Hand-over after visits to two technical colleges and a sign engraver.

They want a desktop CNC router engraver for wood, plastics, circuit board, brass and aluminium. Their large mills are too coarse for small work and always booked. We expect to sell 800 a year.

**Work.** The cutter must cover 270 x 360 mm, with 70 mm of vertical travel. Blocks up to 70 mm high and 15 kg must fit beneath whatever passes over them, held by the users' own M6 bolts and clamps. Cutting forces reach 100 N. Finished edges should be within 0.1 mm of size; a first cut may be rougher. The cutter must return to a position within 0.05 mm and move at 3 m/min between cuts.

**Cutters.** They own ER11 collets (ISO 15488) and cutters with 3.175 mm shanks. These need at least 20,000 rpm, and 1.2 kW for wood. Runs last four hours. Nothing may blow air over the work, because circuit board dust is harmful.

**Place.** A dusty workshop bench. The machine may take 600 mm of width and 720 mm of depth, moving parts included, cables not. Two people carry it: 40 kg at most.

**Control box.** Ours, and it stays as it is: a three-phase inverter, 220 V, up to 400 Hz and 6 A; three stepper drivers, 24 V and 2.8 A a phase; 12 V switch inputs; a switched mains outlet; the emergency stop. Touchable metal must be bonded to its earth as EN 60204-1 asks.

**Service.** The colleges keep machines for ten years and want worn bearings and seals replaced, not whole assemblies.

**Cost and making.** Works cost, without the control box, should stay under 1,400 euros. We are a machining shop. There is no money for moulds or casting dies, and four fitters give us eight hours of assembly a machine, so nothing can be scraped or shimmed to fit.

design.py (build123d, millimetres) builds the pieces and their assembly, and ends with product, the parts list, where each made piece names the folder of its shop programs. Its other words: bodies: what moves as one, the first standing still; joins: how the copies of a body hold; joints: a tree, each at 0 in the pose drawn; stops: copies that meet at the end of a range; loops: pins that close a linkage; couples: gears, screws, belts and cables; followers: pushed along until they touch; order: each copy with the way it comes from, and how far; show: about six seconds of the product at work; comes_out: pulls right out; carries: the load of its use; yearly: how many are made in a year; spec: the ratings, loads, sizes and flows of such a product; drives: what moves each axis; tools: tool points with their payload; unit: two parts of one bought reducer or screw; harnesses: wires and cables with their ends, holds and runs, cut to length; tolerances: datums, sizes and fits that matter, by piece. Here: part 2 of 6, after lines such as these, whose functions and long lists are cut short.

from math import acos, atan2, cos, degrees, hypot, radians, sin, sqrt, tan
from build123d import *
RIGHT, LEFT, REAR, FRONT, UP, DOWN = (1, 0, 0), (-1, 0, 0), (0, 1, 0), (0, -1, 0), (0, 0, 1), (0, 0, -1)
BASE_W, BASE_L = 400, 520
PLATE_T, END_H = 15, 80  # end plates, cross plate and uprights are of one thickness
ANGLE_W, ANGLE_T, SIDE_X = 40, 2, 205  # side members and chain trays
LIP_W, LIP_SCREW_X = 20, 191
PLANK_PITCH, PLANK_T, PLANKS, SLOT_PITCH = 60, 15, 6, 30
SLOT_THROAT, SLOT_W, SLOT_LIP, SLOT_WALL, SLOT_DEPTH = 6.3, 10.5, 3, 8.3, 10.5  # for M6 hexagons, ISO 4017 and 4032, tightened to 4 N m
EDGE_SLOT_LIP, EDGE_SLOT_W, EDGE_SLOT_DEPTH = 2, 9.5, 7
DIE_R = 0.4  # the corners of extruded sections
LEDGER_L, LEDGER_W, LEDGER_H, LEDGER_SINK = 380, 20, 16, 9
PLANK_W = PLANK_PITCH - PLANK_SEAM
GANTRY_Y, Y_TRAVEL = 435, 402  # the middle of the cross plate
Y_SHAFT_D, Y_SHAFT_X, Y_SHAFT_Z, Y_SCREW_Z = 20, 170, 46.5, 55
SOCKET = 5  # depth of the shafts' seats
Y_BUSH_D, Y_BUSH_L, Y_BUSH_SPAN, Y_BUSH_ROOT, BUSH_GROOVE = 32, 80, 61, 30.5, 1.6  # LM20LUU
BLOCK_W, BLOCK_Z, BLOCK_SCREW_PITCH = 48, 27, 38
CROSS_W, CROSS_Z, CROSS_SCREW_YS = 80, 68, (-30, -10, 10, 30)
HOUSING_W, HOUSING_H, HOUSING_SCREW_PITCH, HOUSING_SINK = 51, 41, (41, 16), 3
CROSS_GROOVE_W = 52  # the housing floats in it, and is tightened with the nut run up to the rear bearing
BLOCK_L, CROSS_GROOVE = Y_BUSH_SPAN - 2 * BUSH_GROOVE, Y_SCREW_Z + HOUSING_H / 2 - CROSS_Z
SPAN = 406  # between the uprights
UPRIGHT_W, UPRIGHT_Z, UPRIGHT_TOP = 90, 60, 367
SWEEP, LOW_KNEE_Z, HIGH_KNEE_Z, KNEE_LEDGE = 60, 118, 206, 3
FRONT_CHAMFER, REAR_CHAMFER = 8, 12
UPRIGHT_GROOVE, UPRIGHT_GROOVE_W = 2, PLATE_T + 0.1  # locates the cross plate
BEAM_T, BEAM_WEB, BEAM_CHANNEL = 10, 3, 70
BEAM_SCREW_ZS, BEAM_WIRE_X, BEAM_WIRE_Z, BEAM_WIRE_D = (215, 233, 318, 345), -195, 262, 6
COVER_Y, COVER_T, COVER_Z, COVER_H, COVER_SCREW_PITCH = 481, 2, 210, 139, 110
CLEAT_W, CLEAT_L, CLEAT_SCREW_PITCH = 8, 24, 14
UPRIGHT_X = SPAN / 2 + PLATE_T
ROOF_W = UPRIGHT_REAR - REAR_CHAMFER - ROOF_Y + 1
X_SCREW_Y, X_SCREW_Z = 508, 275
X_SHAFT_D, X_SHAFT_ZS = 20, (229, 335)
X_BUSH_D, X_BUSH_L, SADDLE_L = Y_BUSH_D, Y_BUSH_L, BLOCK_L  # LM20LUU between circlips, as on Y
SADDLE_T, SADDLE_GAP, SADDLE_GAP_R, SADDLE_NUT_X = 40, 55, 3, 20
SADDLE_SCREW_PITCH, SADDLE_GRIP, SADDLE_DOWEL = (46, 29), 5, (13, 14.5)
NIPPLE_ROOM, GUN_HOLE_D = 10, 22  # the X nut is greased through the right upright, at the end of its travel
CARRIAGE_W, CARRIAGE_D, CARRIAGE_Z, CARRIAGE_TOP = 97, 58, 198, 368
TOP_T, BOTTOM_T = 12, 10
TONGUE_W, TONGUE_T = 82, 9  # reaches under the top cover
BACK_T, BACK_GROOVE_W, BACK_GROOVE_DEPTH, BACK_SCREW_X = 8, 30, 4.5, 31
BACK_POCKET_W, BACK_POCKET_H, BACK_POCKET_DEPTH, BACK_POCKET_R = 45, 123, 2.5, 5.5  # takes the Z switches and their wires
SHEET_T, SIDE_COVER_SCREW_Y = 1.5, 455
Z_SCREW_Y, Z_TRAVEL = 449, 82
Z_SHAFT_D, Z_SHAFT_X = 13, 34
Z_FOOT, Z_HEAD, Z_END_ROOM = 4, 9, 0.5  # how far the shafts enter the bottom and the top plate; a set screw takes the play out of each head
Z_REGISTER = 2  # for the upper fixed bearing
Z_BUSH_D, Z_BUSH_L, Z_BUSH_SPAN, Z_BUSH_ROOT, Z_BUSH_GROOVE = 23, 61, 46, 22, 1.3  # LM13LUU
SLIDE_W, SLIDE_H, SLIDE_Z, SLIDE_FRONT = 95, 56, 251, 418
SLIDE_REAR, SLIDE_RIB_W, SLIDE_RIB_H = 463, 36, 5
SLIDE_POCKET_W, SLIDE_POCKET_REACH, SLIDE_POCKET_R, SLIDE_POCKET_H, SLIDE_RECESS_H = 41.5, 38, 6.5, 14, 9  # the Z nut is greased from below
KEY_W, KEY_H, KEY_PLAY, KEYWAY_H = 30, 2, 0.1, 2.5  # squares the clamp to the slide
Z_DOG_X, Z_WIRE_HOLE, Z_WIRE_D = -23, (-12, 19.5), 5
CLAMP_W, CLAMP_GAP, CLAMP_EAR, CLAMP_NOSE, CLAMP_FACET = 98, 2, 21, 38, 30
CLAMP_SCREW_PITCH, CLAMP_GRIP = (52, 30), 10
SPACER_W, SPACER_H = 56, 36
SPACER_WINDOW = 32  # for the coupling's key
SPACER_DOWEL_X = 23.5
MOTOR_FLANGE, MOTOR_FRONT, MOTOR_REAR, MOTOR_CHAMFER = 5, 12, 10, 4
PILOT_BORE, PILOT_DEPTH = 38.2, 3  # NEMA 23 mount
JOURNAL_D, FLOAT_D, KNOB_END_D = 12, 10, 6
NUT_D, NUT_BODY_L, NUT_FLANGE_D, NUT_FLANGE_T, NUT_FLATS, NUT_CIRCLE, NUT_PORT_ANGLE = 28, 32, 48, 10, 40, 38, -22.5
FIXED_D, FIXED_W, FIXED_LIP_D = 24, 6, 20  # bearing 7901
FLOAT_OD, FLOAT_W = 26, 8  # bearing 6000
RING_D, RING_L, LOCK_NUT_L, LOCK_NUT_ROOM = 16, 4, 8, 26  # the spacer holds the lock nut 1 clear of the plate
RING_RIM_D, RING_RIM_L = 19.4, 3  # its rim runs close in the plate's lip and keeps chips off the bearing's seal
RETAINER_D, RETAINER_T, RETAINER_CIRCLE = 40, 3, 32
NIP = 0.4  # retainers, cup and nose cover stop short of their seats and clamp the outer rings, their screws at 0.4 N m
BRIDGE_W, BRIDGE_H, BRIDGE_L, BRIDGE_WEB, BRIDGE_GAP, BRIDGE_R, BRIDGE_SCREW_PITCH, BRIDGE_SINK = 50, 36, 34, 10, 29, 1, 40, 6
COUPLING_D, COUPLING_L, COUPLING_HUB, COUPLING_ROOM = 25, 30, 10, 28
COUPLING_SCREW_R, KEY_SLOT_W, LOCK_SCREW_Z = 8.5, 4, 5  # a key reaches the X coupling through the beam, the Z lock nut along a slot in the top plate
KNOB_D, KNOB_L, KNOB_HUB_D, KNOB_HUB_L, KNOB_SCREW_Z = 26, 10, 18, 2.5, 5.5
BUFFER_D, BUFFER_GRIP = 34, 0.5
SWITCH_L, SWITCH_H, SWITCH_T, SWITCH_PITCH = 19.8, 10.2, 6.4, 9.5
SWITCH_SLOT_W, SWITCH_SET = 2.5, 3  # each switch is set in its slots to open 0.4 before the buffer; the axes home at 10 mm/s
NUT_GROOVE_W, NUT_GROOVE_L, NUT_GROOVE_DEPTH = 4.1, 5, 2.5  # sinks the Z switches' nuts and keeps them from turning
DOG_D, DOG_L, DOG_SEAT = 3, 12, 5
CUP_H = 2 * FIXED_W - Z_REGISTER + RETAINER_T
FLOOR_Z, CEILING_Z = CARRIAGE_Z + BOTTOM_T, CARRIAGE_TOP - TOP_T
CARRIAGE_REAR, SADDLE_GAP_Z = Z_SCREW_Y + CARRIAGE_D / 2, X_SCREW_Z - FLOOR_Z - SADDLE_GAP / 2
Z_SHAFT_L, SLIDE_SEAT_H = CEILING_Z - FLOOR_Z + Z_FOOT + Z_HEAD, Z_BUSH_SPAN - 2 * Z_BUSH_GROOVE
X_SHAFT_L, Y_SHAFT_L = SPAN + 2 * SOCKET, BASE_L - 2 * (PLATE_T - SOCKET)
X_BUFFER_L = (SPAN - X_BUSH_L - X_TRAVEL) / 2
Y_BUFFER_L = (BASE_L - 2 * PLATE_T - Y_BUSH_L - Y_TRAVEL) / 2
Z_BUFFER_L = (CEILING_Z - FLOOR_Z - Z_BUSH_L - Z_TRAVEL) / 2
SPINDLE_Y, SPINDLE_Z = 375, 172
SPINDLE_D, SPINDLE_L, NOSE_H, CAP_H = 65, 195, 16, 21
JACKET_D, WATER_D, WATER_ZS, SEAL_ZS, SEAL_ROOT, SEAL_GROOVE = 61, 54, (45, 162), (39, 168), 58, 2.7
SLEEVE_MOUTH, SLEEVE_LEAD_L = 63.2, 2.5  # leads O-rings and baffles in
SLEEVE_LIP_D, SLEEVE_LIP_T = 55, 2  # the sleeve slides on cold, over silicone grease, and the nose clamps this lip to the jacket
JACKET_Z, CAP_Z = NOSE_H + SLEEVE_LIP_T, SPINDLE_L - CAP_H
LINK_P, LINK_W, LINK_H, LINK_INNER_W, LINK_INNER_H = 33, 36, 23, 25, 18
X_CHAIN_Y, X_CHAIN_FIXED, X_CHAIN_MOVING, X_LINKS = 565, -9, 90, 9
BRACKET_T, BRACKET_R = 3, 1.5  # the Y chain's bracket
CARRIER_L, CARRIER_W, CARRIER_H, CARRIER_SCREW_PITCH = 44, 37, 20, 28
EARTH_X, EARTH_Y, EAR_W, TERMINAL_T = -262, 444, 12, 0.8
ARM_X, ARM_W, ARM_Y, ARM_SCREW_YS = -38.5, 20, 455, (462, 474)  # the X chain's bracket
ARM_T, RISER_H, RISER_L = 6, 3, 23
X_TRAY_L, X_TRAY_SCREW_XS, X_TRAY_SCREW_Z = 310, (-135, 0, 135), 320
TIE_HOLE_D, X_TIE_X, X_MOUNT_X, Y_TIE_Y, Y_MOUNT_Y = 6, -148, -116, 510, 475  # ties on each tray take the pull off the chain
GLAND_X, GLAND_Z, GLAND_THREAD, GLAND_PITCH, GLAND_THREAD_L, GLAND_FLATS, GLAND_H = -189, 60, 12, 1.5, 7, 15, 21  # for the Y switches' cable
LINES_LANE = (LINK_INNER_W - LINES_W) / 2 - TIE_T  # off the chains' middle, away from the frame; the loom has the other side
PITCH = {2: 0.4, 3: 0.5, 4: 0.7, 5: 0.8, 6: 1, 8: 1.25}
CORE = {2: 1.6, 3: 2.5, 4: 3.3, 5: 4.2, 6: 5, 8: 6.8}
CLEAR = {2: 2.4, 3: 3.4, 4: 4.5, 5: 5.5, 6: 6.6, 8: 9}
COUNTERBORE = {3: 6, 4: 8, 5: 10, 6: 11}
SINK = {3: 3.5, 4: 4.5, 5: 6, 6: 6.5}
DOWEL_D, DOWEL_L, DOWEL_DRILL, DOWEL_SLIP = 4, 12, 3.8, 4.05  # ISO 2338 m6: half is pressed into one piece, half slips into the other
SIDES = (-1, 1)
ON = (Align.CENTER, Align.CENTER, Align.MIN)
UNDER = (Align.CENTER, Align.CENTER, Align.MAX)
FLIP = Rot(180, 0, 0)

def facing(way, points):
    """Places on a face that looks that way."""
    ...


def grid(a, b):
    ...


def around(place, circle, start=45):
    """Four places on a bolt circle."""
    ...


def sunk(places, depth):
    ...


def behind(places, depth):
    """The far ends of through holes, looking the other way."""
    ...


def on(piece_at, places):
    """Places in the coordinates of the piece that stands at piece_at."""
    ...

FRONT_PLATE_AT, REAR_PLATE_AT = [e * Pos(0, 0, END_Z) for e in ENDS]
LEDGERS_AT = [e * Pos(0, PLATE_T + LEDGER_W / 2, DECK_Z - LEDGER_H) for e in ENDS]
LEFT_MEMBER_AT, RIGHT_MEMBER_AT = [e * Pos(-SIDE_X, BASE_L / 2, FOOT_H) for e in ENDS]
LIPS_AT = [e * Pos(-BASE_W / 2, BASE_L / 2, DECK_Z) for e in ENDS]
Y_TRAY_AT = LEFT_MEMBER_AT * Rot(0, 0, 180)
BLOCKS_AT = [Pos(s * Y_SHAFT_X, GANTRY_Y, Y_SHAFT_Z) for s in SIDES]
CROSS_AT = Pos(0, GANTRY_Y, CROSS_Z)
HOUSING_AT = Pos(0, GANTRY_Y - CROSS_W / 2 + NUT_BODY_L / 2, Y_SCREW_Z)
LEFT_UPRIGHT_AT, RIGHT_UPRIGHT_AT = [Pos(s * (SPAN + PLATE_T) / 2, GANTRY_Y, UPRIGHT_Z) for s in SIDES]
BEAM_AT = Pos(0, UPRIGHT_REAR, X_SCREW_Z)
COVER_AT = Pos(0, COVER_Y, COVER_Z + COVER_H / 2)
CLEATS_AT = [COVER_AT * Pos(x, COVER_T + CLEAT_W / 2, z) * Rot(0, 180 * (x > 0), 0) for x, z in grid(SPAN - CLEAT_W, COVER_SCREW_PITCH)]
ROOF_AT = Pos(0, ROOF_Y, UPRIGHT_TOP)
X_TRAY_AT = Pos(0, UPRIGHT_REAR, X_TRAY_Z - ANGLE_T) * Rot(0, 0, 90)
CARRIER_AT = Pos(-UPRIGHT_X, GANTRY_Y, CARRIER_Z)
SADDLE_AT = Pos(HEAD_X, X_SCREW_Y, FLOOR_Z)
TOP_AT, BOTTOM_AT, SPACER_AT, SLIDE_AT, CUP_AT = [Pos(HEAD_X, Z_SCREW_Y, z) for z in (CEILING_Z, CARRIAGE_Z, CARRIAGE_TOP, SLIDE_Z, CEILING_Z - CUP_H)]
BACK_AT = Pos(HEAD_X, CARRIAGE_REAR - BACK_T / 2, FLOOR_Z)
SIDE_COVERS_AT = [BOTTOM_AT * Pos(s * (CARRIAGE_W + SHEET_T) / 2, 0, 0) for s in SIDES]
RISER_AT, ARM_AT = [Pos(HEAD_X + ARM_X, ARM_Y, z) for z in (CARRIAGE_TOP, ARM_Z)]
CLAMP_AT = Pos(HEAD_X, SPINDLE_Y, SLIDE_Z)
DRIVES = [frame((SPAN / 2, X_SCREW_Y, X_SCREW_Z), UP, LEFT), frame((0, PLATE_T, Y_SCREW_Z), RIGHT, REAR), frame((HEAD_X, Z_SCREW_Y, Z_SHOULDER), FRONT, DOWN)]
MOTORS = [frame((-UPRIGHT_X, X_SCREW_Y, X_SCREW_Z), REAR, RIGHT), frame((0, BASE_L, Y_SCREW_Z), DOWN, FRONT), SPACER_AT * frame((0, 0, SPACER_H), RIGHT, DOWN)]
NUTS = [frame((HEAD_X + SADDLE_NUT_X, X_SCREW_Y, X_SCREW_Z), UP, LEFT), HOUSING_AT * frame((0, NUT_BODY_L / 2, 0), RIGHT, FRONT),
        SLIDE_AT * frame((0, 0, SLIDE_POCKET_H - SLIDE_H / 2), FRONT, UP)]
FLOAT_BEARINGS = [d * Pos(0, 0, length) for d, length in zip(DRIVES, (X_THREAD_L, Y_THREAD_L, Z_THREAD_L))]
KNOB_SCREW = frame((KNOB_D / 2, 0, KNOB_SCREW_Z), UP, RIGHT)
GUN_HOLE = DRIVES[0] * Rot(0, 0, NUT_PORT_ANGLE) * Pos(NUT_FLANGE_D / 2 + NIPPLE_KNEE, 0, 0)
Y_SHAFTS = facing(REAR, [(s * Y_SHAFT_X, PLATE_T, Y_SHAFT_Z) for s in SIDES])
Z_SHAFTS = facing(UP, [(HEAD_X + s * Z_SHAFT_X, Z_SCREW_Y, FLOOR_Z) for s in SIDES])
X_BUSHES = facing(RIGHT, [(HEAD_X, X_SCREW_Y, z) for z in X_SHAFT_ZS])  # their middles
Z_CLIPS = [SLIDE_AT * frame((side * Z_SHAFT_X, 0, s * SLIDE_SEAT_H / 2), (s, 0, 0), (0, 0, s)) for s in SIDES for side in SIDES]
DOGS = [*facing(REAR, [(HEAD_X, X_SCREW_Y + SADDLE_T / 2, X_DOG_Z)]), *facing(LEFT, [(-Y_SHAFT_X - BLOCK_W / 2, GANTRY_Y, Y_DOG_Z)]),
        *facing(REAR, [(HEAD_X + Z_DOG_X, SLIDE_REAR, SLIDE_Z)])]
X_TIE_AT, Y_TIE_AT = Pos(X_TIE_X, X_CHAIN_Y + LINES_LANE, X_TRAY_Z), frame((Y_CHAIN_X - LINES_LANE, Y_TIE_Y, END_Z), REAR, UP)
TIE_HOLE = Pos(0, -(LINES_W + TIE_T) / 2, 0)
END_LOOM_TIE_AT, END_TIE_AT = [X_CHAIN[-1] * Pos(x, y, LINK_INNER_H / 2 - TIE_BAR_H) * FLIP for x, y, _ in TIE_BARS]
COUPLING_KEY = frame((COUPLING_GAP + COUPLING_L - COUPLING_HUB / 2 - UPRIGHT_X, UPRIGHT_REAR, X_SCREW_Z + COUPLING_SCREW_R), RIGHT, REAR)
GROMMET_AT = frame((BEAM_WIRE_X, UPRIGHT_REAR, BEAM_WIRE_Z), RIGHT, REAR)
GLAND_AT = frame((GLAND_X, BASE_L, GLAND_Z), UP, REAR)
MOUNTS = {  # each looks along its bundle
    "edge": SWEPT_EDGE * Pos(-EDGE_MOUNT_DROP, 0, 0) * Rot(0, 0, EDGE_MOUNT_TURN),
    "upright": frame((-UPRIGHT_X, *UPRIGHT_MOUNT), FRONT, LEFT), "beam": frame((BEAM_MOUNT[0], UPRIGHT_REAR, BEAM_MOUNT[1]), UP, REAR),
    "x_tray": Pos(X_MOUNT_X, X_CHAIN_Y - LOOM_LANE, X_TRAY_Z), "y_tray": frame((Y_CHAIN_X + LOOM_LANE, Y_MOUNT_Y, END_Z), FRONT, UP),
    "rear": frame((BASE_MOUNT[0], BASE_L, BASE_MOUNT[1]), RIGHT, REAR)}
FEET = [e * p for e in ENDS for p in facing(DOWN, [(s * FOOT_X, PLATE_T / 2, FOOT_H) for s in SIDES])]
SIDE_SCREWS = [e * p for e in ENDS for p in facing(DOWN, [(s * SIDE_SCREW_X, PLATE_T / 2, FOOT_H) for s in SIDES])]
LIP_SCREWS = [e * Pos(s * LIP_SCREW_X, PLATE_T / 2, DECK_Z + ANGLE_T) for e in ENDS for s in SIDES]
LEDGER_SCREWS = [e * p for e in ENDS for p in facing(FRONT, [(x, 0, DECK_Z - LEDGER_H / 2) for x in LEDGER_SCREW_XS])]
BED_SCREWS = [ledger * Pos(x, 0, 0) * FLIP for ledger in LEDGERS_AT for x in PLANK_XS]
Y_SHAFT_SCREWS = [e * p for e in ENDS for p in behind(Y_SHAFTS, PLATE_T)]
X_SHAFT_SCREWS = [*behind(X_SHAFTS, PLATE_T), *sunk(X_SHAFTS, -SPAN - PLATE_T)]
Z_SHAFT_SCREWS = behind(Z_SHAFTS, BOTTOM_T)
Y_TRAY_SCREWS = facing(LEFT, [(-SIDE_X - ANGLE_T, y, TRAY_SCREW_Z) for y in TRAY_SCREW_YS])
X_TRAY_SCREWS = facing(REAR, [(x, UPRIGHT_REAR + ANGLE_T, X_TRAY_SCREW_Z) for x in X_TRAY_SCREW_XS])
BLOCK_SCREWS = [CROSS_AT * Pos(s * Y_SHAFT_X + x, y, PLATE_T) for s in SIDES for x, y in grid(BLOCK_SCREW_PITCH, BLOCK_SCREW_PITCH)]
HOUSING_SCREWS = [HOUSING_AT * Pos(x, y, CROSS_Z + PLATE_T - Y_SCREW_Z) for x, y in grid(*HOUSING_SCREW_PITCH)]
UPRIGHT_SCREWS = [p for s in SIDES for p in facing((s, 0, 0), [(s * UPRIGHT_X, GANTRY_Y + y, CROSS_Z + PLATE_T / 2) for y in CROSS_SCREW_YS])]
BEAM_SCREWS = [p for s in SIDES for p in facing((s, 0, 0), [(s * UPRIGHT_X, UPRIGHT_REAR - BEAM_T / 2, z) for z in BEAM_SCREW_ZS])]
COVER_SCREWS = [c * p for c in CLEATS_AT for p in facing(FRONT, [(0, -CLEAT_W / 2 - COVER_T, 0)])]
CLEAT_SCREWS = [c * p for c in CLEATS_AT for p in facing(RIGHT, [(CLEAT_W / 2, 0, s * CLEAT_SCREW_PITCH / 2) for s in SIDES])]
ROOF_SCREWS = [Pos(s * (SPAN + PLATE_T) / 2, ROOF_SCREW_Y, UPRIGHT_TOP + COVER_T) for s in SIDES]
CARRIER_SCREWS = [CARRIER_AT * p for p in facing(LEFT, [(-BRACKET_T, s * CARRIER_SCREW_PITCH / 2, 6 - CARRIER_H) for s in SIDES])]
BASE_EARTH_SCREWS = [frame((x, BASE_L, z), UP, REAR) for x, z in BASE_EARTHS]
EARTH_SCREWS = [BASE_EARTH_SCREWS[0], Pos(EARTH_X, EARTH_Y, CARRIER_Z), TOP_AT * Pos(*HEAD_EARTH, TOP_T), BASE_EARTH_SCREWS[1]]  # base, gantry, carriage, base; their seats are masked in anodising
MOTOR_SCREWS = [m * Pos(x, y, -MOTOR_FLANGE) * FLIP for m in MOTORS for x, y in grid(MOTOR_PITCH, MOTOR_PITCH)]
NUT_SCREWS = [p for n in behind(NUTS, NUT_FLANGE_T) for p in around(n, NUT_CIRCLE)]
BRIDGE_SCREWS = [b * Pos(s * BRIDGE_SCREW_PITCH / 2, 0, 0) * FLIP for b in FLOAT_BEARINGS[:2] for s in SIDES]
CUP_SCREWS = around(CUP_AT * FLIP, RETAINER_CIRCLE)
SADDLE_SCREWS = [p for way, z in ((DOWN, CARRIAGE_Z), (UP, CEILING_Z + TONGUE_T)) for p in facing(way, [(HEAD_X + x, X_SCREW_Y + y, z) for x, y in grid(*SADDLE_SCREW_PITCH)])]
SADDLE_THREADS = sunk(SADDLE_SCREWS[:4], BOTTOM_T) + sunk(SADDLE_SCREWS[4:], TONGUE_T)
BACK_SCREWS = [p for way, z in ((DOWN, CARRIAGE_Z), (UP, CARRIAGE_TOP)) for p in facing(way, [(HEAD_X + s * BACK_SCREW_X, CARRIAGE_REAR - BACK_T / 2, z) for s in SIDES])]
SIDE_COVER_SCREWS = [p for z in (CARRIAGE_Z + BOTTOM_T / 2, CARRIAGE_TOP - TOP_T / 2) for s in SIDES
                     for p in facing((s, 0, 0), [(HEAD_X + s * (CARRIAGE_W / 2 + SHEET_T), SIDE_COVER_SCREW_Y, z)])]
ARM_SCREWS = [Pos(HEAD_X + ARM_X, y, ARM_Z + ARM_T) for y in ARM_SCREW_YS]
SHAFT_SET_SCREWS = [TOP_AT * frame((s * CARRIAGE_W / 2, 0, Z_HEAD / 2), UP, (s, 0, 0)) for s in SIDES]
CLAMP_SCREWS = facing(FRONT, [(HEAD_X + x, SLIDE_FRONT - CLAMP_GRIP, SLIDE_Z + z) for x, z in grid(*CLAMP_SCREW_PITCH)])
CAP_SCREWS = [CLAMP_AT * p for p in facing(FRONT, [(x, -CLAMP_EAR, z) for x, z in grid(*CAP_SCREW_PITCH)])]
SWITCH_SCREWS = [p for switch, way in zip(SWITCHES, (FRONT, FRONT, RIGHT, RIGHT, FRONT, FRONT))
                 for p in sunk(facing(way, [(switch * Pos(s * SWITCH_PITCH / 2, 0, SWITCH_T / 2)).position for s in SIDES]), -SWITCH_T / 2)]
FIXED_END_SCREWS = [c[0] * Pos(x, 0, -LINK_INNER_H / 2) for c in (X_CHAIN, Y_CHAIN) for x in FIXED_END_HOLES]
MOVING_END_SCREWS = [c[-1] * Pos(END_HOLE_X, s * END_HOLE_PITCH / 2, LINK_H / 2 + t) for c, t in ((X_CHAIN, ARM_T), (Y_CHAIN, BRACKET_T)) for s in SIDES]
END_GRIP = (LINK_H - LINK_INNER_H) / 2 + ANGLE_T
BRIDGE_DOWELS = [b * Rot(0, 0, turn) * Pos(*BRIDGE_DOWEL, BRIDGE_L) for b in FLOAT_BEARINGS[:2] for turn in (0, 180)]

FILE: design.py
SADDLE_DOWELS = [SADDLE_AT * end * Rot(0, 0, turn) * Pos(SADDLE_DOWEL) for end in (FLIP, Pos(0, 0, CEILING_Z - FLOOR_Z)) for turn in (0, 180)]
SPACER_DOWELS = [SPACER_AT * Pos(s * SPACER_DOWEL_X, 0, 0) * FLIP for s in SIDES]


# Features


def bore(d, depth, places):
    with Locations(*places):
        Cylinder(d / 2, depth, align=UNDER, mode=Mode.SUBTRACT)


def seat(d, depth, places, lead=0.5):
    """A bore with a lead-in."""
    bore(d, depth, places)
    with Locations(*places):
        Cone(d / 2, d / 2 + lead, lead, align=UNDER, mode=Mode.SUBTRACT)


def drilled(d, depth, places):
    """A blind hole that ends in the drill's point."""
    bore(d, depth, places)
    with Locations(*behind(places, depth)):
        Cone(d / 2, 0, 0.3 * d, align=ON, mode=Mode.SUBTRACT)


def tapped(m, depth, places):
    drilled(CORE[m], depth + 2 * PITCH[m], places)
    bore(m, depth, places)


def dowelled(places, d=DOWEL_D):
    """Blind holes, reamed H7."""
    drilled(DOWEL_DRILL, DOWEL_L / 2 + 2, places)
    seat(d, DOWEL_L / 2 + 1, places, 0.3)


def counterbored(m, depth, places, sink=None):
    bore(CLEAR[m], depth, places)
    bore(COUNTERBORE[m], sink or SINK[m], places)


def countersunk(m, depth, places):
    bore(CLEAR[m], depth, places)
    with Locations(*places):
        Cone(m / 2, 1.12 * m, 0.62 * m, align=UNDER, mode=Mode.SUBTRACT)


def switch_slots(depth, places, along, length=SWITCH_SET, width=SWITCH_SLOT_W):
    with BuildSketch(*[Plane(p.position, along, Plane(p).z_dir) for p in places]) as slots:
        SlotCenterToCenter(length, width)
    extrude(slots.sketch, amount=-depth, mode=Mode.SUBTRACT)


def half_section(*points):
    """(diameter, height) corners of a turned piece."""
    with BuildSketch(Plane.XZ) as section:
        Polygon(*[(d / 2, z) for d, z in points], align=None)
    return section.sketch


def tube(outside, inside, length):
    with BuildPart() as piece:
        with BuildSketch():
            Circle(outside / 2)
            Circle(inside / 2, mode=Mode.SUBTRACT)
        extrude(amount=length)
    return piece.part


def angle(leg, length):
    """An equal angle along Y, its heel on the axis."""
    with BuildPart() as piece:
        with BuildSketch(Plane.XZ):
            Polygon((0, 0), (leg, 0), (leg, ANGLE_T), (ANGLE_T, ANGLE_T), (ANGLE_T, leg), (0, leg), align=None)
        extrude(amount=length / 2, both=True)
    return piece.part


def fixed_bearing_seat(piece_at, axis):
    seat(FIXED_D, 2 * FIXED_W, on(piece_at, [DRIVES[axis]]))  # two bearings 7901, H7
    bore(FIXED_LIP_D, PLATE_T, on(piece_at, [DRIVES[axis]]))
    tapped(3, 6.5, on(piece_at, around(DRIVES[axis], RETAINER_CIRCLE)))


def motor_seat(piece_at, axis):
    mouth = on(piece_at, [MOTORS[axis] * FLIP])
    seat(PILOT_BORE, PILOT_DEPTH, mouth)  # NEMA 23
    bore(COUPLING_ROOM, PLATE_T, mouth)
    bore(5, PLATE_T, on(piece_at, sunk(MOTOR_SCREWS[4 * axis:4 * axis + 4], MOTOR_FLANGE)))
    tapped(4, 8.5, on(piece_at, sunk(BRIDGE_SCREWS[2 * axis:2 * axis + 2], BRIDGE_L)))
    dowelled(on(piece_at, behind(BRIDGE_DOWELS[2 * axis:2 * axis + 2], 0)), DOWEL_SLIP)


# Base


def end_plate():
    at = FRONT_PLATE_AT
    with BuildPart() as plate:
        Box(BASE_W, PLATE_T, END_H, align=(Align.CENTER, Align.MIN, Align.MIN))
        seat(Y_SHAFT_D, SOCKET, on(at, Y_SHAFTS))
        counterbored(6, PLATE_T, on(at, Y_SHAFT_SCREWS[:2]))
        counterbored(5, PLATE_T, on(at, LEDGER_SCREWS[:4]))
        tapped(6, 12, on(at, sunk(FEET[:2], ANGLE_T)))
        tapped(4, 8, on(at, sunk(SIDE_SCREWS[:2] + LIP_SCREWS[:2], ANGLE_T)))
    return plate.part


def make_front_plate():
    with BuildPart() as plate:
        add(end_plate())
        fixed_bearing_seat(FRONT_PLATE_AT, 1)
    return plate.part


def make_rear_plate():
    with BuildPart() as plate:
        add(end_plate())
        motor_seat(REAR_PLATE_AT, 1)
        tapped(4, 9, on(REAR_PLATE_AT, [*BASE_EARTH_SCREWS, MOUNTS["rear"]]))
        bore(GLAND_THREAD, PLATE_T, on(REAR_PLATE_AT, [GLAND_AT]))  # M12 x 1.5
    return plate.part


def make_ledger():
    with BuildPart() as ledger:
        Box(LEDGER_L, LEDGER_W, LEDGER_H, align=ON)
        tapped(5, 12.5, on(LEDGERS_AT[0], sunk(LEDGER_SCREWS[:4], PLATE_T)))
        counterbored(6, LEDGER_H, on(LEDGERS_AT[0], BED_SCREWS[:PLANKS]), LEDGER_SINK)
    return ledger.part


def plank_section():
    """Two slots above for the work, one below for the ledgers' screws, one in each edge."""
    half = [(SLOT_THROAT / 2, 0), (SLOT_THROAT / 2, SLOT_LIP), (SLOT_W / 2, SLOT_LIP), (SLOT_W / 2, SLOT_WALL), (SLOT_W / 2 - SLOT_DEPTH + SLOT_WALL, SLOT_DEPTH)]
    flared = [(SLOT_THROAT / 2, 0), (SLOT_THROAT / 2, EDGE_SLOT_LIP), (EDGE_SLOT_W / 2, EDGE_SLOT_LIP + (EDGE_SLOT_W - SLOT_THROAT) / 2), (EDGE_SLOT_W / 2, EDGE_SLOT_DEPTH)]
    with BuildSketch() as section:
        Rectangle(PLANK_W, PLANK_T, align=(Align.CENTER, Align.MIN))
        with Locations(Pos(), *[Pos(s * SLOT_PITCH / 2, PLANK_T) * Rot(0, 0, 180) for s in SIDES]):
            Polygon(*half, *[(-x, y) for x, y in reversed(half)], align=None, mode=Mode.SUBTRACT)
        with Locations(*[Pos(s * PLANK_W / 2, PLANK_T / 2) * Rot(0, 0, 90 * s) for s in SIDES]):
            Polygon(*flared, *[(-x, y) for x, y in reversed(flared)], align=None, mode=Mode.SUBTRACT)
        fillet(section.vertices(), DIE_R)
    return section.sketch


def make_bed_plank():
    section = Plane.XZ * plank_section()
    with BuildPart() as plank:
        extrude(section, amount=BASE_L, dir=REAR)
    return plank.part


def make_bed_lip():
    with BuildPart() as lip:
        add(angle(LIP_W, BASE_L))
        bore(CLEAR[4], ANGLE_T, on(LIPS_AT[0], LIP_SCREWS[::3]))
    return lip.part


def make_right_side_member():
    with BuildPart() as member:
        add(angle(ANGLE_W, BASE_L))
        bore(CLEAR[6], ANGLE_T, on(RIGHT_MEMBER_AT, FEET[1:3]))
        bore(CLEAR[4], ANGLE_T, on(RIGHT_MEMBER_AT, SIDE_SCREWS[1:3]))
    return member.part


def tray_joint(piece_at):
    """The holes that the left side member and the chain tray share."""
    bore(CLEAR[4], 2 * ANGLE_T, on(piece_at, Y_TRAY_SCREWS))
    switch_slots(2 * ANGLE_T, on(piece_at, sunk(SWITCH_SCREWS[4:8], SWITCH_T)), REAR)


def make_left_side_member():
    with BuildPart() as member:
        add(make_right_side_member())
        tray_joint(LEFT_MEMBER_AT)
    return member.part


def make_y_chain_tray():
    with BuildPart() as tray:
        add(angle(ANGLE_W, BASE_L))
        tray_joint(Y_TRAY_AT)
        bore(CLEAR[3], END_GRIP, on(Y_TRAY_AT, FIXED_END_SCREWS[2:]))
        bore(TIE_HOLE_D, ANGLE_T, on(Y_TRAY_AT, [Y_TIE_AT * TIE_HOLE]))
        bore(CLEAR[4], ANGLE_T, on(Y_TRAY_AT, [MOUNTS["y_tray"]]))
    return tray.part


def guide_shaft(d, length, m):
    """Hardened and chromed shafting, h6, for ball bushes; tapped at its foot."""
    with BuildPart() as shaft:
        Cylinder(d / 2, length, align=ON)
        chamfer(shaft.edges().filter_by(GeomType.CIRCLE), 0.5)
        tapped(m, 2.5 * m, [FLIP])
    return shaft.part


def make_y_shaft():
    with BuildPart() as shaft:
        add(guide_shaft(Y_SHAFT_D, Y_SHAFT_L, 6))
        tapped(6, 15, [Pos(0, 0, Y_SHAFT_L)])
    return shaft.part


def make_x_shaft():
    with BuildPart() as shaft:
        add(guide_shaft(X_SHAFT_D, X_SHAFT_L, 6))
        tapped(6, 15, [Pos(0, 0, X_SHAFT_L)])
    return shaft.part


def make_z_shaft():
    return guide_shaft(Z_SHAFT_D, Z_SHAFT_L, 5)


def make_x_buffer():
    return tube(BUFFER_D, X_SHAFT_D - BUFFER_GRIP, X_BUFFER_L)


def make_y_buffer():
    return tube(BUFFER_D, Y_SHAFT_D - BUFFER_GRIP, Y_BUFFER_L)


def make_z_buffer():
    return tube(Z_BUSH_D, Z_SHAFT_D + 1, Z_BUFFER_L)


# Screw supports


def make_bearing_retainer():
    with BuildPart() as retainer:
        add(tube(RETAINER_D, FIXED_LIP_D, RETAINER_T))
        add(tube(RETAINER_D, FIXED_D - 0.2, NIP), mode=Mode.SUBTRACT)
        countersunk(3, RETAINER_T, around(Pos(0, 0, RETAINER_T), RETAINER_CIRCLE))
    return retainer.part


def make_bearing_cup():
    with BuildPart() as cup:
        add(tube(RETAINER_D, FIXED_LIP_D, CUP_H - NIP))
        seat(FIXED_D, CUP_H - NIP - RETAINER_T, [Pos(0, 0, CUP_H - NIP)])  # bearings 7901, H7
        counterbored(3, CUP_H, on(CUP_AT, CUP_SCREWS))
    return cup.part


def make_bearing_spacer():
    with BuildPart() as spacer:
        Cylinder(RING_RIM_D / 2, RING_RIM_L, align=ON)
        Cylinder(RING_D / 2, RING_L, align=ON)
        bore(JOURNAL_D + 0.1, RING_L, [FLIP])
    return spacer.part


def make_bearing_bridge():
    with BuildPart() as bridge:
        with BuildSketch(Plane.XZ):
            Rectangle(BRIDGE_W, BRIDGE_L, align=(Align.CENTER, Align.MIN))
            with Locations((0, BRIDGE_WEB)):
                RectangleRounded(BRIDGE_GAP, BRIDGE_L, BRIDGE_R, align=(Align.CENTER, Align.MIN), mode=Mode.SUBTRACT)
        extrude(amount=BRIDGE_H / 2, both=True)
        seat(FLOAT_OD, BRIDGE_L, [FLIP])  # bearing 6000, free to slide
        counterbored(4, BRIDGE_L, on(FLOAT_BEARINGS[0], BRIDGE_SCREWS[:2]), BRIDGE_SINK)
        dowelled(on(FLOAT_BEARINGS[0], BRIDGE_DOWELS[:2]))
    return bridge.part


def make_hand_knob():
    with BuildPart() as knob:
        revolve(half_section((0, 0), (KNOB_HUB_D, 0), (KNOB_HUB_D, KNOB_HUB_L), (KNOB_D, KNOB_HUB_L), (KNOB_D, KNOB_L), (0, KNOB_L)), Axis.Z)
        chamfer(knob.edges().filter_by(GeomType.CIRCLE).group_by(SortBy.RADIUS)[-1], 0.8)
        seat(KNOB_END_D, KNOB_L, [FLIP])
        bore(3, KNOB_D / 2, [KNOB_SCREW])
    return knob.part


# Gantry


def make_y_block():
    at = BLOCKS_AT[0]
    with BuildPart() as block:
        with Locations((0, 0, BLOCK_Z - Y_SHAFT_Z)):
            Box(BLOCK_W, BLOCK_L, CROSS_Z - BLOCK_Z, align=ON)
        chamfer(block.edges().filter_by(Axis.Y).group_by(Axis.Z)[0], 8)
        seat(Y_BUSH_D, BLOCK_L, facing(FRONT, [(0, -BLOCK_L / 2, 0)]))  # LM20, H7
        tapped(5, 12.5, on(at, sunk(BLOCK_SCREWS[:4], PLATE_T)))
        drilled(DOG_D, DOG_SEAT + 0.5, on(at, [DOGS[1]]))
    return block.part


def ball_nut_seat(piece_at, axis, depth):
    seat(NUT_D, depth, on(piece_at, [NUTS[axis] * FLIP]))  # DIN 69051 nut 16, H7
    tapped(5, 11.5, on(piece_at, sunk(NUT_SCREWS[4 * axis:4 * axis + 4], NUT_FLANGE_T)))


def make_nut_housing():
    with BuildPart() as housing:
        Box(HOUSING_W, NUT_BODY_L, HOUSING_H)
        ball_nut_seat(HOUSING_AT, 1, NUT_BODY_L)
        tapped(5, 10, [Pos(x, y, HOUSING_H / 2) for x, y in grid(*HOUSING_SCREW_PITCH)])
    return housing.part


def make_cross_plate():
    with BuildPart() as plate:
        Box(SPAN + 2 * UPRIGHT_GROOVE, CROSS_W, PLATE_T, align=ON)
        Box(CROSS_GROOVE_W, CROSS_W, CROSS_GROOVE, align=ON, mode=Mode.SUBTRACT)
        counterbored(5, PLATE_T, on(CROSS_AT, BLOCK_SCREWS))
        counterbored(5, PLATE_T, on(CROSS_AT, HOUSING_SCREWS), HOUSING_SINK)
        tapped(6, 15, on(CROSS_AT, sunk(UPRIGHT_SCREWS, PLATE_T - UPRIGHT_GROOVE)))
    return plate.part


def upright():
    """What both uprights have, as the left one has it."""
    at, half = LEFT_UPRIGHT_AT, UPRIGHT_W / 2
    low, high, top = LOW_KNEE_Z - UPRIGHT_Z, HIGH_KNEE_Z - UPRIGHT_Z, UPRIGHT_TOP - UPRIGHT_Z
    with BuildPart() as plate:
        with BuildSketch(Plane.YZ) as outline:
            Polygon((-half, 0), (half, 0), (half, low), (SWEEP + half, high), (SWEEP + half, top - REAR_CHAMFER), (SWEEP + half - REAR_CHAMFER, top),
                    (SWEEP - half + FRONT_CHAMFER, top), (SWEEP - half, top - FRONT_CHAMFER), (SWEEP - half, high), (SWEEP - half - 2 * KNEE_LEDGE, high), (-half, low), align=None)
            fillet([outline.vertices().sort_by_distance(corner)[0] for corner in ((half, low, 0), (SWEEP - half, high, 0))], KNEE_LEDGE + 0.5)
        extrude(amount=PLATE_T / 2, both=True)
        with Locations((PLATE_T / 2, 0, CROSS_Z + PLATE_T - UPRIGHT_Z)):
            Box(2 * UPRIGHT_GROOVE, UPRIGHT_W, UPRIGHT_GROOVE_W, align=UNDER, mode=Mode.SUBTRACT)
        seat(X_SHAFT_D, SOCKET, on(at, behind(X_SHAFT_SCREWS[2:], PLATE_T)))
        counterbored(6, PLATE_T, on(at, UPRIGHT_SCREWS[:4] + X_SHAFT_SCREWS[2:]))
        bore(CLEAR[5], PLATE_T, on(at, BEAM_SCREWS[:4]))
        tapped(3, 9, on(at, sunk(CLEAT_SCREWS[:4], CLEAT_W)))
        tapped(3, 7.5, on(at, sunk(ROOF_SCREWS[:1], COVER_T)))
    return plate.part


def make_left_upright():
    with BuildPart() as plate:
        add(upright())
        motor_seat(LEFT_UPRIGHT_AT, 0)
        tapped(4, 8, on(LEFT_UPRIGHT_AT, sunk(CARRIER_SCREWS, BRACKET_T)))
        tapped(4, 9, on(LEFT_UPRIGHT_AT, [MOUNTS["edge"], MOUNTS["upright"]]))
    return plate.part


def make_right_upright():
    with BuildPart() as plate:
        mirror(upright(), about=Plane.YZ)
        fixed_bearing_seat(RIGHT_UPRIGHT_AT, 0)
        bore(GUN_HOLE_D, PLATE_T, on(RIGHT_UPRIGHT_AT, [GUN_HOLE]))
    return plate.part


def beam_section():
    """The channel takes the switches and their dog."""
    low, high, edge, step = HIGH_KNEE_Z - X_SCREW_Z, UPRIGHT_TOP - REAR_CHAMFER - X_SCREW_Z, BEAM_CHANNEL / 2, BEAM_T - BEAM_WEB
    with BuildSketch() as section:
        Polygon((0, low), (0, high), (-BEAM_T, high), (-BEAM_T, edge), (-BEAM_WEB, edge - step), (-BEAM_WEB, step - edge), (-BEAM_T, -edge), (-BEAM_T, low), align=None)
        fillet(section.vertices(), DIE_R)
    return section.sketch

def make_beam():
    section = Plane.YZ * beam_section()
    with BuildPart() as beam:
        extrude(section, amount=SPAN / 2, both=True)
        tapped(5, 11.5, on(BEAM_AT, sunk(BEAM_SCREWS, PLATE_T)))
        bore(4, BEAM_T, on(BEAM_AT, [*sunk(X_TRAY_SCREWS, ANGLE_T), MOUNTS["beam"]]))
        switch_slots(BEAM_WEB, on(BEAM_AT, sunk(SWITCH_SCREWS[:4], SWITCH_T)), RIGHT)
        bore(BEAM_WIRE_D, BEAM_WEB, on(BEAM_AT, [GROMMET_AT, COUPLING_KEY]))
    return beam.part


def make_front_cover():
    with BuildPart() as cover:
        Box(SPAN - 0.4, COVER_T, COVER_H, align=(Align.CENTER, Align.MIN, Align.CENTER))
        bore(CLEAR[3], COVER_T, on(COVER_AT, COVER_SCREWS))
    return cover.part


def make_cover_cleat():
    with BuildPart() as cleat:
        Box(CLEAT_W, CLEAT_W, CLEAT_L)
        bore(3, CLEAT_W, on(CLEATS_AT[0], sunk(COVER_SCREWS[:1], COVER_T)))
        bore(CLEAR[3], CLEAT_W, on(CLEATS_AT[0], CLEAT_SCREWS[:2]))
    return cleat.part


def make_top_cover():
    flat, out = ROOF_W, COVER_T * sin(radians(45))
    with BuildPart() as cover:
        with BuildSketch(Plane.YZ) as section:  # folded down over the uprights' rear corners
            corners = [(flat, 0), (flat + COVER_T * tan(radians(22.5)), COVER_T)]
            Polygon((0, 0), corners[0], (flat + REAR_CHAMFER, -REAR_CHAMFER), (flat + REAR_CHAMFER + out, out - REAR_CHAMFER), corners[1], (0, COVER_T), align=None)
            for corner, radius in zip(corners, (COVER_T, 2 * COVER_T)):
                fillet(section.vertices().sort_by_distance((*corner, 0))[0], radius)
        extrude(amount=UPRIGHT_X, both=True)
        bore(CLEAR[3], COVER_T, on(ROOF_AT, ROOF_SCREWS))
    return cover.part


def make_x_chain_tray():
    with BuildPart() as tray:
        add(angle(ANGLE_W, X_TRAY_L))
        bore(CLEAR[4], ANGLE_T, on(X_TRAY_AT, X_TRAY_SCREWS))
        bore(CLEAR[3], END_GRIP, on(X_TRAY_AT, FIXED_END_SCREWS[:2]))
        bore(TIE_HOLE_D, ANGLE_T, on(X_TRAY_AT, [X_TIE_AT * TIE_HOLE]))
        bore(CLEAR[4], ANGLE_T, on(X_TRAY_AT, [MOUNTS["x_tray"]]))
    return tray.part


def make_y_chain_bracket():
    with BuildPart() as bracket:
        with BuildSketch(Plane.XZ) as section:
            Polygon((0, 0), (-CARRIER_W, 0), (-CARRIER_W, -BRACKET_T), (-BRACKET_T, -BRACKET_T), (-BRACKET_T, -CARRIER_H), (0, -CARRIER_H), align=None)
            fillet(section.vertices().sort_by_distance((-BRACKET_T, -BRACKET_T, 0))[0], BRACKET_T)
            fillet(section.vertices().sort_by_distance((0, 0, 0))[0], 2 * BRACKET_T)
        extrude(amount=CARRIER_L / 2, both=True)
        with BuildSketch():  # the ear for the earth screw
            SlotCenterPoint((-CARRIER_W, EARTH_Y - GANTRY_Y), (EARTH_X + UPRIGHT_X, EARTH_Y - GANTRY_Y), EAR_W)
        extrude(amount=-BRACKET_T)
        fillet(bracket.edges().filter_by(Axis.Z).filter_by_position(Axis.X, -CARRIER_W - 1, -CARRIER_W + 1), BRACKET_R)
        bore(CLEAR[4], BRACKET_T, on(CARRIER_AT, [*CARRIER_SCREWS, EARTH_SCREWS[1]]))
        bore(CLEAR[3], BRACKET_T, on(CARRIER_AT, MOVING_END_SCREWS[2:]))
    return bracket.part


# Carriage


def make_saddle():
    with BuildPart() as saddle:
        with BuildSketch(Plane.XZ):
            Rectangle(SADDLE_L, CEILING_Z - FLOOR_Z, align=(Align.CENTER, Align.MIN))
            with Locations((SADDLE_NUT_X - NUT_BODY_L, SADDLE_GAP_Z)):  # passes the bearing bridge
                RectangleRounded(SADDLE_L, SADDLE_GAP, SADDLE_GAP_R, align=(Align.MAX, Align.MIN), mode=Mode.SUBTRACT)
            with Locations((SADDLE_NUT_X, SADDLE_GAP_Z)):  # takes the nut's flange and its nipple
                RectangleRounded(SADDLE_L, SADDLE_GAP + NIPPLE_ROOM, SADDLE_GAP_R, align=(Align.MIN, Align.MIN), mode=Mode.SUBTRACT)
        extrude(amount=SADDLE_T / 2, both=True)
        seat(X_BUSH_D, SADDLE_L, on(SADDLE_AT, sunk(X_BUSHES, -SADDLE_L / 2)))  # LM20, H7
        ball_nut_seat(SADDLE_AT, 0, NUT_BODY_L)
        tapped(4, 8.3, on(SADDLE_AT, SADDLE_THREADS))
        dowelled(on(SADDLE_AT, SADDLE_DOWELS))
        drilled(DOG_D, DOG_SEAT + 0.5, on(SADDLE_AT, [DOGS[0]]))
    return saddle.part


def carriage_outline():
    """The top and bottom plates, with the tongue that reaches past the front cover to the saddle."""
    with BuildSketch() as outline:
        Rectangle(CARRIAGE_W, CARRIAGE_D)
        Rectangle(TONGUE_W, X_SCREW_Y + SADDLE_T / 2 - Z_SCREW_Y, align=(Align.CENTER, Align.MIN))
        fillet([outline.vertices().sort_by_distance((s * TONGUE_W / 2, CARRIAGE_D / 2, 0))[0] for s in SIDES], 3.5)
    return outline.sketch


def make_top_plate():
    with BuildPart() as plate:
        extrude(carriage_outline(), amount=TOP_T)
        with Locations((0, CARRIAGE_D / 2, TONGUE_T)):
            Box(CARRIAGE_W, CARRIAGE_D, TOP_T, align=(Align.CENTER, Align.MIN, Align.MIN), mode=Mode.SUBTRACT)
        seat(FIXED_D, Z_REGISTER, [FLIP])  # the upper bearing 7901 centres the cup
        bore(FIXED_LIP_D, TOP_T, [FLIP])
        bore(LOCK_NUT_ROOM, TOP_T - Z_REGISTER - RETAINER_T, [Pos(0, 0, TOP_T)])
        with Locations((0, 0, TONGUE_T)):
            Box(KEY_SLOT_W, CARRIAGE_D, TOP_T, align=(Align.CENTER, Align.MIN, Align.MIN), mode=Mode.SUBTRACT)
        seat(Z_SHAFT_D, Z_HEAD + Z_END_ROOM, [Pos(s * Z_SHAFT_X, 0, 0) * FLIP for s in SIDES])
        bore(4, CARRIAGE_W / 2 - Z_SHAFT_X, on(TOP_AT, SHAFT_SET_SCREWS))
        seat(DOWEL_SLIP, TOP_T, on(TOP_AT, behind(SADDLE_DOWELS[2:], 0) + sunk(SPACER_DOWELS, -TOP_T)), 0.3)
        bore(5, TOP_T, on(TOP_AT, sunk(MOTOR_SCREWS[8:], MOTOR_FLANGE + SPACER_H)))
        bore(3, TOP_T, on(TOP_AT, sunk(CUP_SCREWS, CUP_H)))
        counterbored(4, TONGUE_T, on(TOP_AT, SADDLE_SCREWS[4:]), TONGUE_T - SADDLE_GRIP)
        counterbored(3, TOP_T, on(TOP_AT, BACK_SCREWS[2:]))
        tapped(3, 7.5, on(TOP_AT, sunk(SIDE_COVER_SCREWS[2:], SHEET_T)))
        seat(Z_WIRE_D, TOP_T, [Pos(*Z_WIRE_HOLE, TOP_T)])
        bore(4, TOP_T, on(TOP_AT, EARTH_SCREWS[2:] + sunk(ARM_SCREWS, ARM_T + RISER_H)))
    return plate.part


def make_bottom_plate():
    with BuildPart() as plate:
        extrude(carriage_outline(), amount=BOTTOM_T)
        seat(FLOAT_OD, BOTTOM_T, [Pos(0, 0, BOTTOM_T)])  # bearing 6000, free to slide
        seat(Z_SHAFT_D, Z_FOOT, on(BOTTOM_AT, Z_SHAFTS))
        seat(DOWEL_SLIP, BOTTOM_T, on(BOTTOM_AT, behind(SADDLE_DOWELS[:2], 0)), 0.3)
        countersunk(5, BOTTOM_T, on(BOTTOM_AT, Z_SHAFT_SCREWS))
        counterbored(4, BOTTOM_T, on(BOTTOM_AT, SADDLE_SCREWS[:4]), BOTTOM_T - SADDLE_GRIP)
        counterbored(3, BOTTOM_T, on(BOTTOM_AT, BACK_SCREWS[:2]))
        tapped(3, 7.5, on(BOTTOM_AT, sunk(SIDE_COVER_SCREWS[:2], SHEET_T)))
    return plate.part


def make_back_plate():
    with BuildPart() as plate:
        with BuildSketch():
            Rectangle(CARRIAGE_W - 0.4, BACK_T)
            with Locations((0, -BACK_T / 2)):  # clears the ball nut's flange
                Rectangle(BACK_GROOVE_W, 2 * BACK_GROOVE_DEPTH, mode=Mode.SUBTRACT)
        extrude(amount=CEILING_Z - FLOOR_Z)
        with BuildSketch(Plane.XZ.offset(BACK_T / 2)):
            with Locations((-BACK_POCKET_W / 2, (CEILING_Z - FLOOR_Z) / 2)):
                RectangleRounded(BACK_POCKET_W, BACK_POCKET_H, BACK_POCKET_R)
        extrude(amount=-BACK_POCKET_DEPTH, mode=Mode.SUBTRACT)
        tapped(3, 10.5, on(BACK_AT, sunk(BACK_SCREWS[:2], BOTTOM_T) + sunk(BACK_SCREWS[2:], TOP_T)))
        rear = on(BACK_AT, behind(SWITCH_SCREWS[8:], SWITCH_T + BACK_T - BACK_POCKET_DEPTH))
        switch_slots(BACK_T, rear, UP)
        switch_slots(NUT_GROOVE_DEPTH, rear, UP, NUT_GROOVE_L, NUT_GROOVE_W)
    return plate.part


def make_side_cover():
    with BuildPart() as cover:
        Box(SHEET_T, CARRIAGE_D, CARRIAGE_TOP - CARRIAGE_Z, align=ON)
        bore(CLEAR[3], SHEET_T, on(SIDE_COVERS_AT[0], SIDE_COVER_SCREWS[::2]))
    return cover.part


def make_motor_spacer():
    with BuildPart() as spacer:
        Box(SPACER_W, SPACER_W, SPACER_H, align=ON)
        fillet(spacer.edges().filter_by(Axis.Z), 3)
        seat(PILOT_BORE, SPACER_H, [Pos(0, 0, SPACER_H)])  # NEMA 23
        Box(SPACER_WINDOW, SPACER_W, SPACER_WINDOW, align=(Align.CENTER, Align.MIN, Align.MIN), mode=Mode.SUBTRACT)
        bore(CLEAR[5], SPACER_H, on(SPACER_AT, sunk(MOTOR_SCREWS[8:], MOTOR_FLANGE)))
        dowelled(on(SPACER_AT, SPACER_DOWELS))
    return spacer.part


def make_bracket_riser():
    with BuildPart() as riser:
        Box(ARM_W, RISER_L, RISER_H, align=(Align.CENTER, Align.MIN, Align.MIN))
        bore(CLEAR[4], RISER_H, on(RISER_AT, sunk(ARM_SCREWS, ARM_T)))
    return riser.part


def make_x_chain_bracket():
    with BuildPart() as bracket:
        Box(ARM_W, X_CHAIN_Y + LINK_W / 2 - ARM_Y, ARM_T, align=(Align.CENTER, Align.MIN, Align.MIN))
        bore(CLEAR[4], ARM_T, on(ARM_AT, ARM_SCREWS))
        bore(CLEAR[3], ARM_T, on(ARM_AT, MOVING_END_SCREWS[:2]))
        bore(CLEAR[4], LINK_H, on(ARM_AT, [END_LOOM_TIE_AT * Pos(0, s * LINES_LANE, 0) for s in SIDES]))  # the loom's tie, 3.6 wide, is closed below
    return bracket.part


def flange_pocket(piece_at):
    """Under slide and clamp, for the ball nut's flange and its nipple."""
    with BuildSketch(*on(piece_at, [SLIDE_AT * Pos(0, 0, -SLIDE_H / 2)])) as pocket:
        RectangleRounded(SLIDE_POCKET_W, 2 * SLIDE_POCKET_REACH, SLIDE_POCKET_R)
    extrude(pocket.sketch, amount=SLIDE_POCKET_H, mode=Mode.SUBTRACT)


def make_z_slide():
    front, rear = SLIDE_FRONT - Z_SCREW_Y, SLIDE_REAR - Z_SCREW_Y
    with BuildPart() as slide:
        with BuildSketch():
            with Locations((0, front)):
                Rectangle(SLIDE_W, rear - front, align=(Align.CENTER, Align.MIN))
                Rectangle(SLIDE_RIB_W, rear - front + SLIDE_RIB_H, align=(Align.CENTER, Align.MIN))
                Rectangle(KEY_W - KEY_PLAY, 2 * KEY_H)
        extrude(amount=SLIDE_H / 2, both=True)
        flange_pocket(SLIDE_AT)
        with BuildSketch(Plane.XY.offset(SLIDE_H / 2)):  # takes the bearing cup at the top of the stroke
            with Locations((0, -SLIDE_POCKET_W / 2)):
                RectangleRounded(SLIDE_POCKET_W, 2 * SLIDE_POCKET_REACH, SLIDE_POCKET_R, align=(Align.CENTER, Align.MIN))
        extrude(amount=-SLIDE_RECESS_H, mode=Mode.SUBTRACT)
        ball_nut_seat(SLIDE_AT, 2, SLIDE_H)
        with Locations(*[(0, -SLIDE_POCKET_W / 2, s * SLIDE_H / 2) for s in SIDES]):  # the bushes' circlips bear on these steps
            Box(SLIDE_W, CARRIAGE_D, SLIDE_H - SLIDE_SEAT_H, align=(Align.CENTER, Align.MIN, Align.CENTER), mode=Mode.SUBTRACT)
        seat(Z_BUSH_D, SLIDE_H, on(SLIDE_AT, Z_CLIPS[2:]))  # LM13, H7
        tapped(6, 12, on(SLIDE_AT, sunk(CLAMP_SCREWS, CLAMP_GRIP)))
        drilled(DOG_D, DOG_SEAT + 0.5, on(SLIDE_AT, [DOGS[2]]))
    return slide.part


def make_clamp_base():
    rear = SLIDE_FRONT - SPINDLE_Y
    with BuildPart() as base:
        with BuildSketch():
            with Locations((0, rear)):
                Rectangle(CLAMP_W, rear - CLAMP_GAP / 2, align=(Align.CENTER, Align.MAX))
                Rectangle(KEY_W, 2 * KEYWAY_H, mode=Mode.SUBTRACT)
            Circle(SPINDLE_D / 2, mode=Mode.SUBTRACT)
        extrude(amount=SLIDE_H / 2, both=True)
        flange_pocket(CLAMP_AT)
        counterbored(6, rear, on(CLAMP_AT, sunk(CLAMP_SCREWS, CLAMP_GRIP - rear)), rear - CLAMP_GRIP)
        tapped(8, 16, on(CLAMP_AT, sunk(CAP_SCREWS, CLAMP_EAR + CLAMP_GAP / 2)))
    return base.part


def make_clamp_cap():
    half = [(CLAMP_FACET / 2, -CLAMP_NOSE), (CLAMP_FACET / 2 + CLAMP_NOSE - CLAMP_EAR, -CLAMP_EAR), (CLAMP_W / 2, -CLAMP_EAR), (CLAMP_W / 2, -CLAMP_GAP / 2)]
    with BuildPart() as cap:
        with BuildSketch():
            Polygon(*half, *[(-x, y) for x, y in reversed(half)], align=None)
            Circle(SPINDLE_D / 2, mode=Mode.SUBTRACT)
        extrude(amount=SLIDE_H / 2, both=True)
        bore(CLEAR[8], CLAMP_EAR, on(CLAMP_AT, CAP_SCREWS))
    return cap.part


# Spindle: its pieces share one origin, on the axis at the housing's lower end


def make_spindle_sleeve():
    top = CAP_Z - NIP
    with BuildPart() as sleeve:
        revolve(half_section((SLEEVE_LIP_D, NOSE_H), (SPINDLE_D, NOSE_H), (SPINDLE_D, top), (SLEEVE_MOUTH, top),
                             (JACKET_D, top - SLEEVE_LEAD_L), (JACKET_D, JACKET_Z), (SLEEVE_LIP_D, JACKET_Z)), Axis.Z)
        chamfer(sleeve.edges().filter_by(GeomType.CIRCLE).group_by(SortBy.RADIUS)[-1], 0.3)
    return sleeve.part
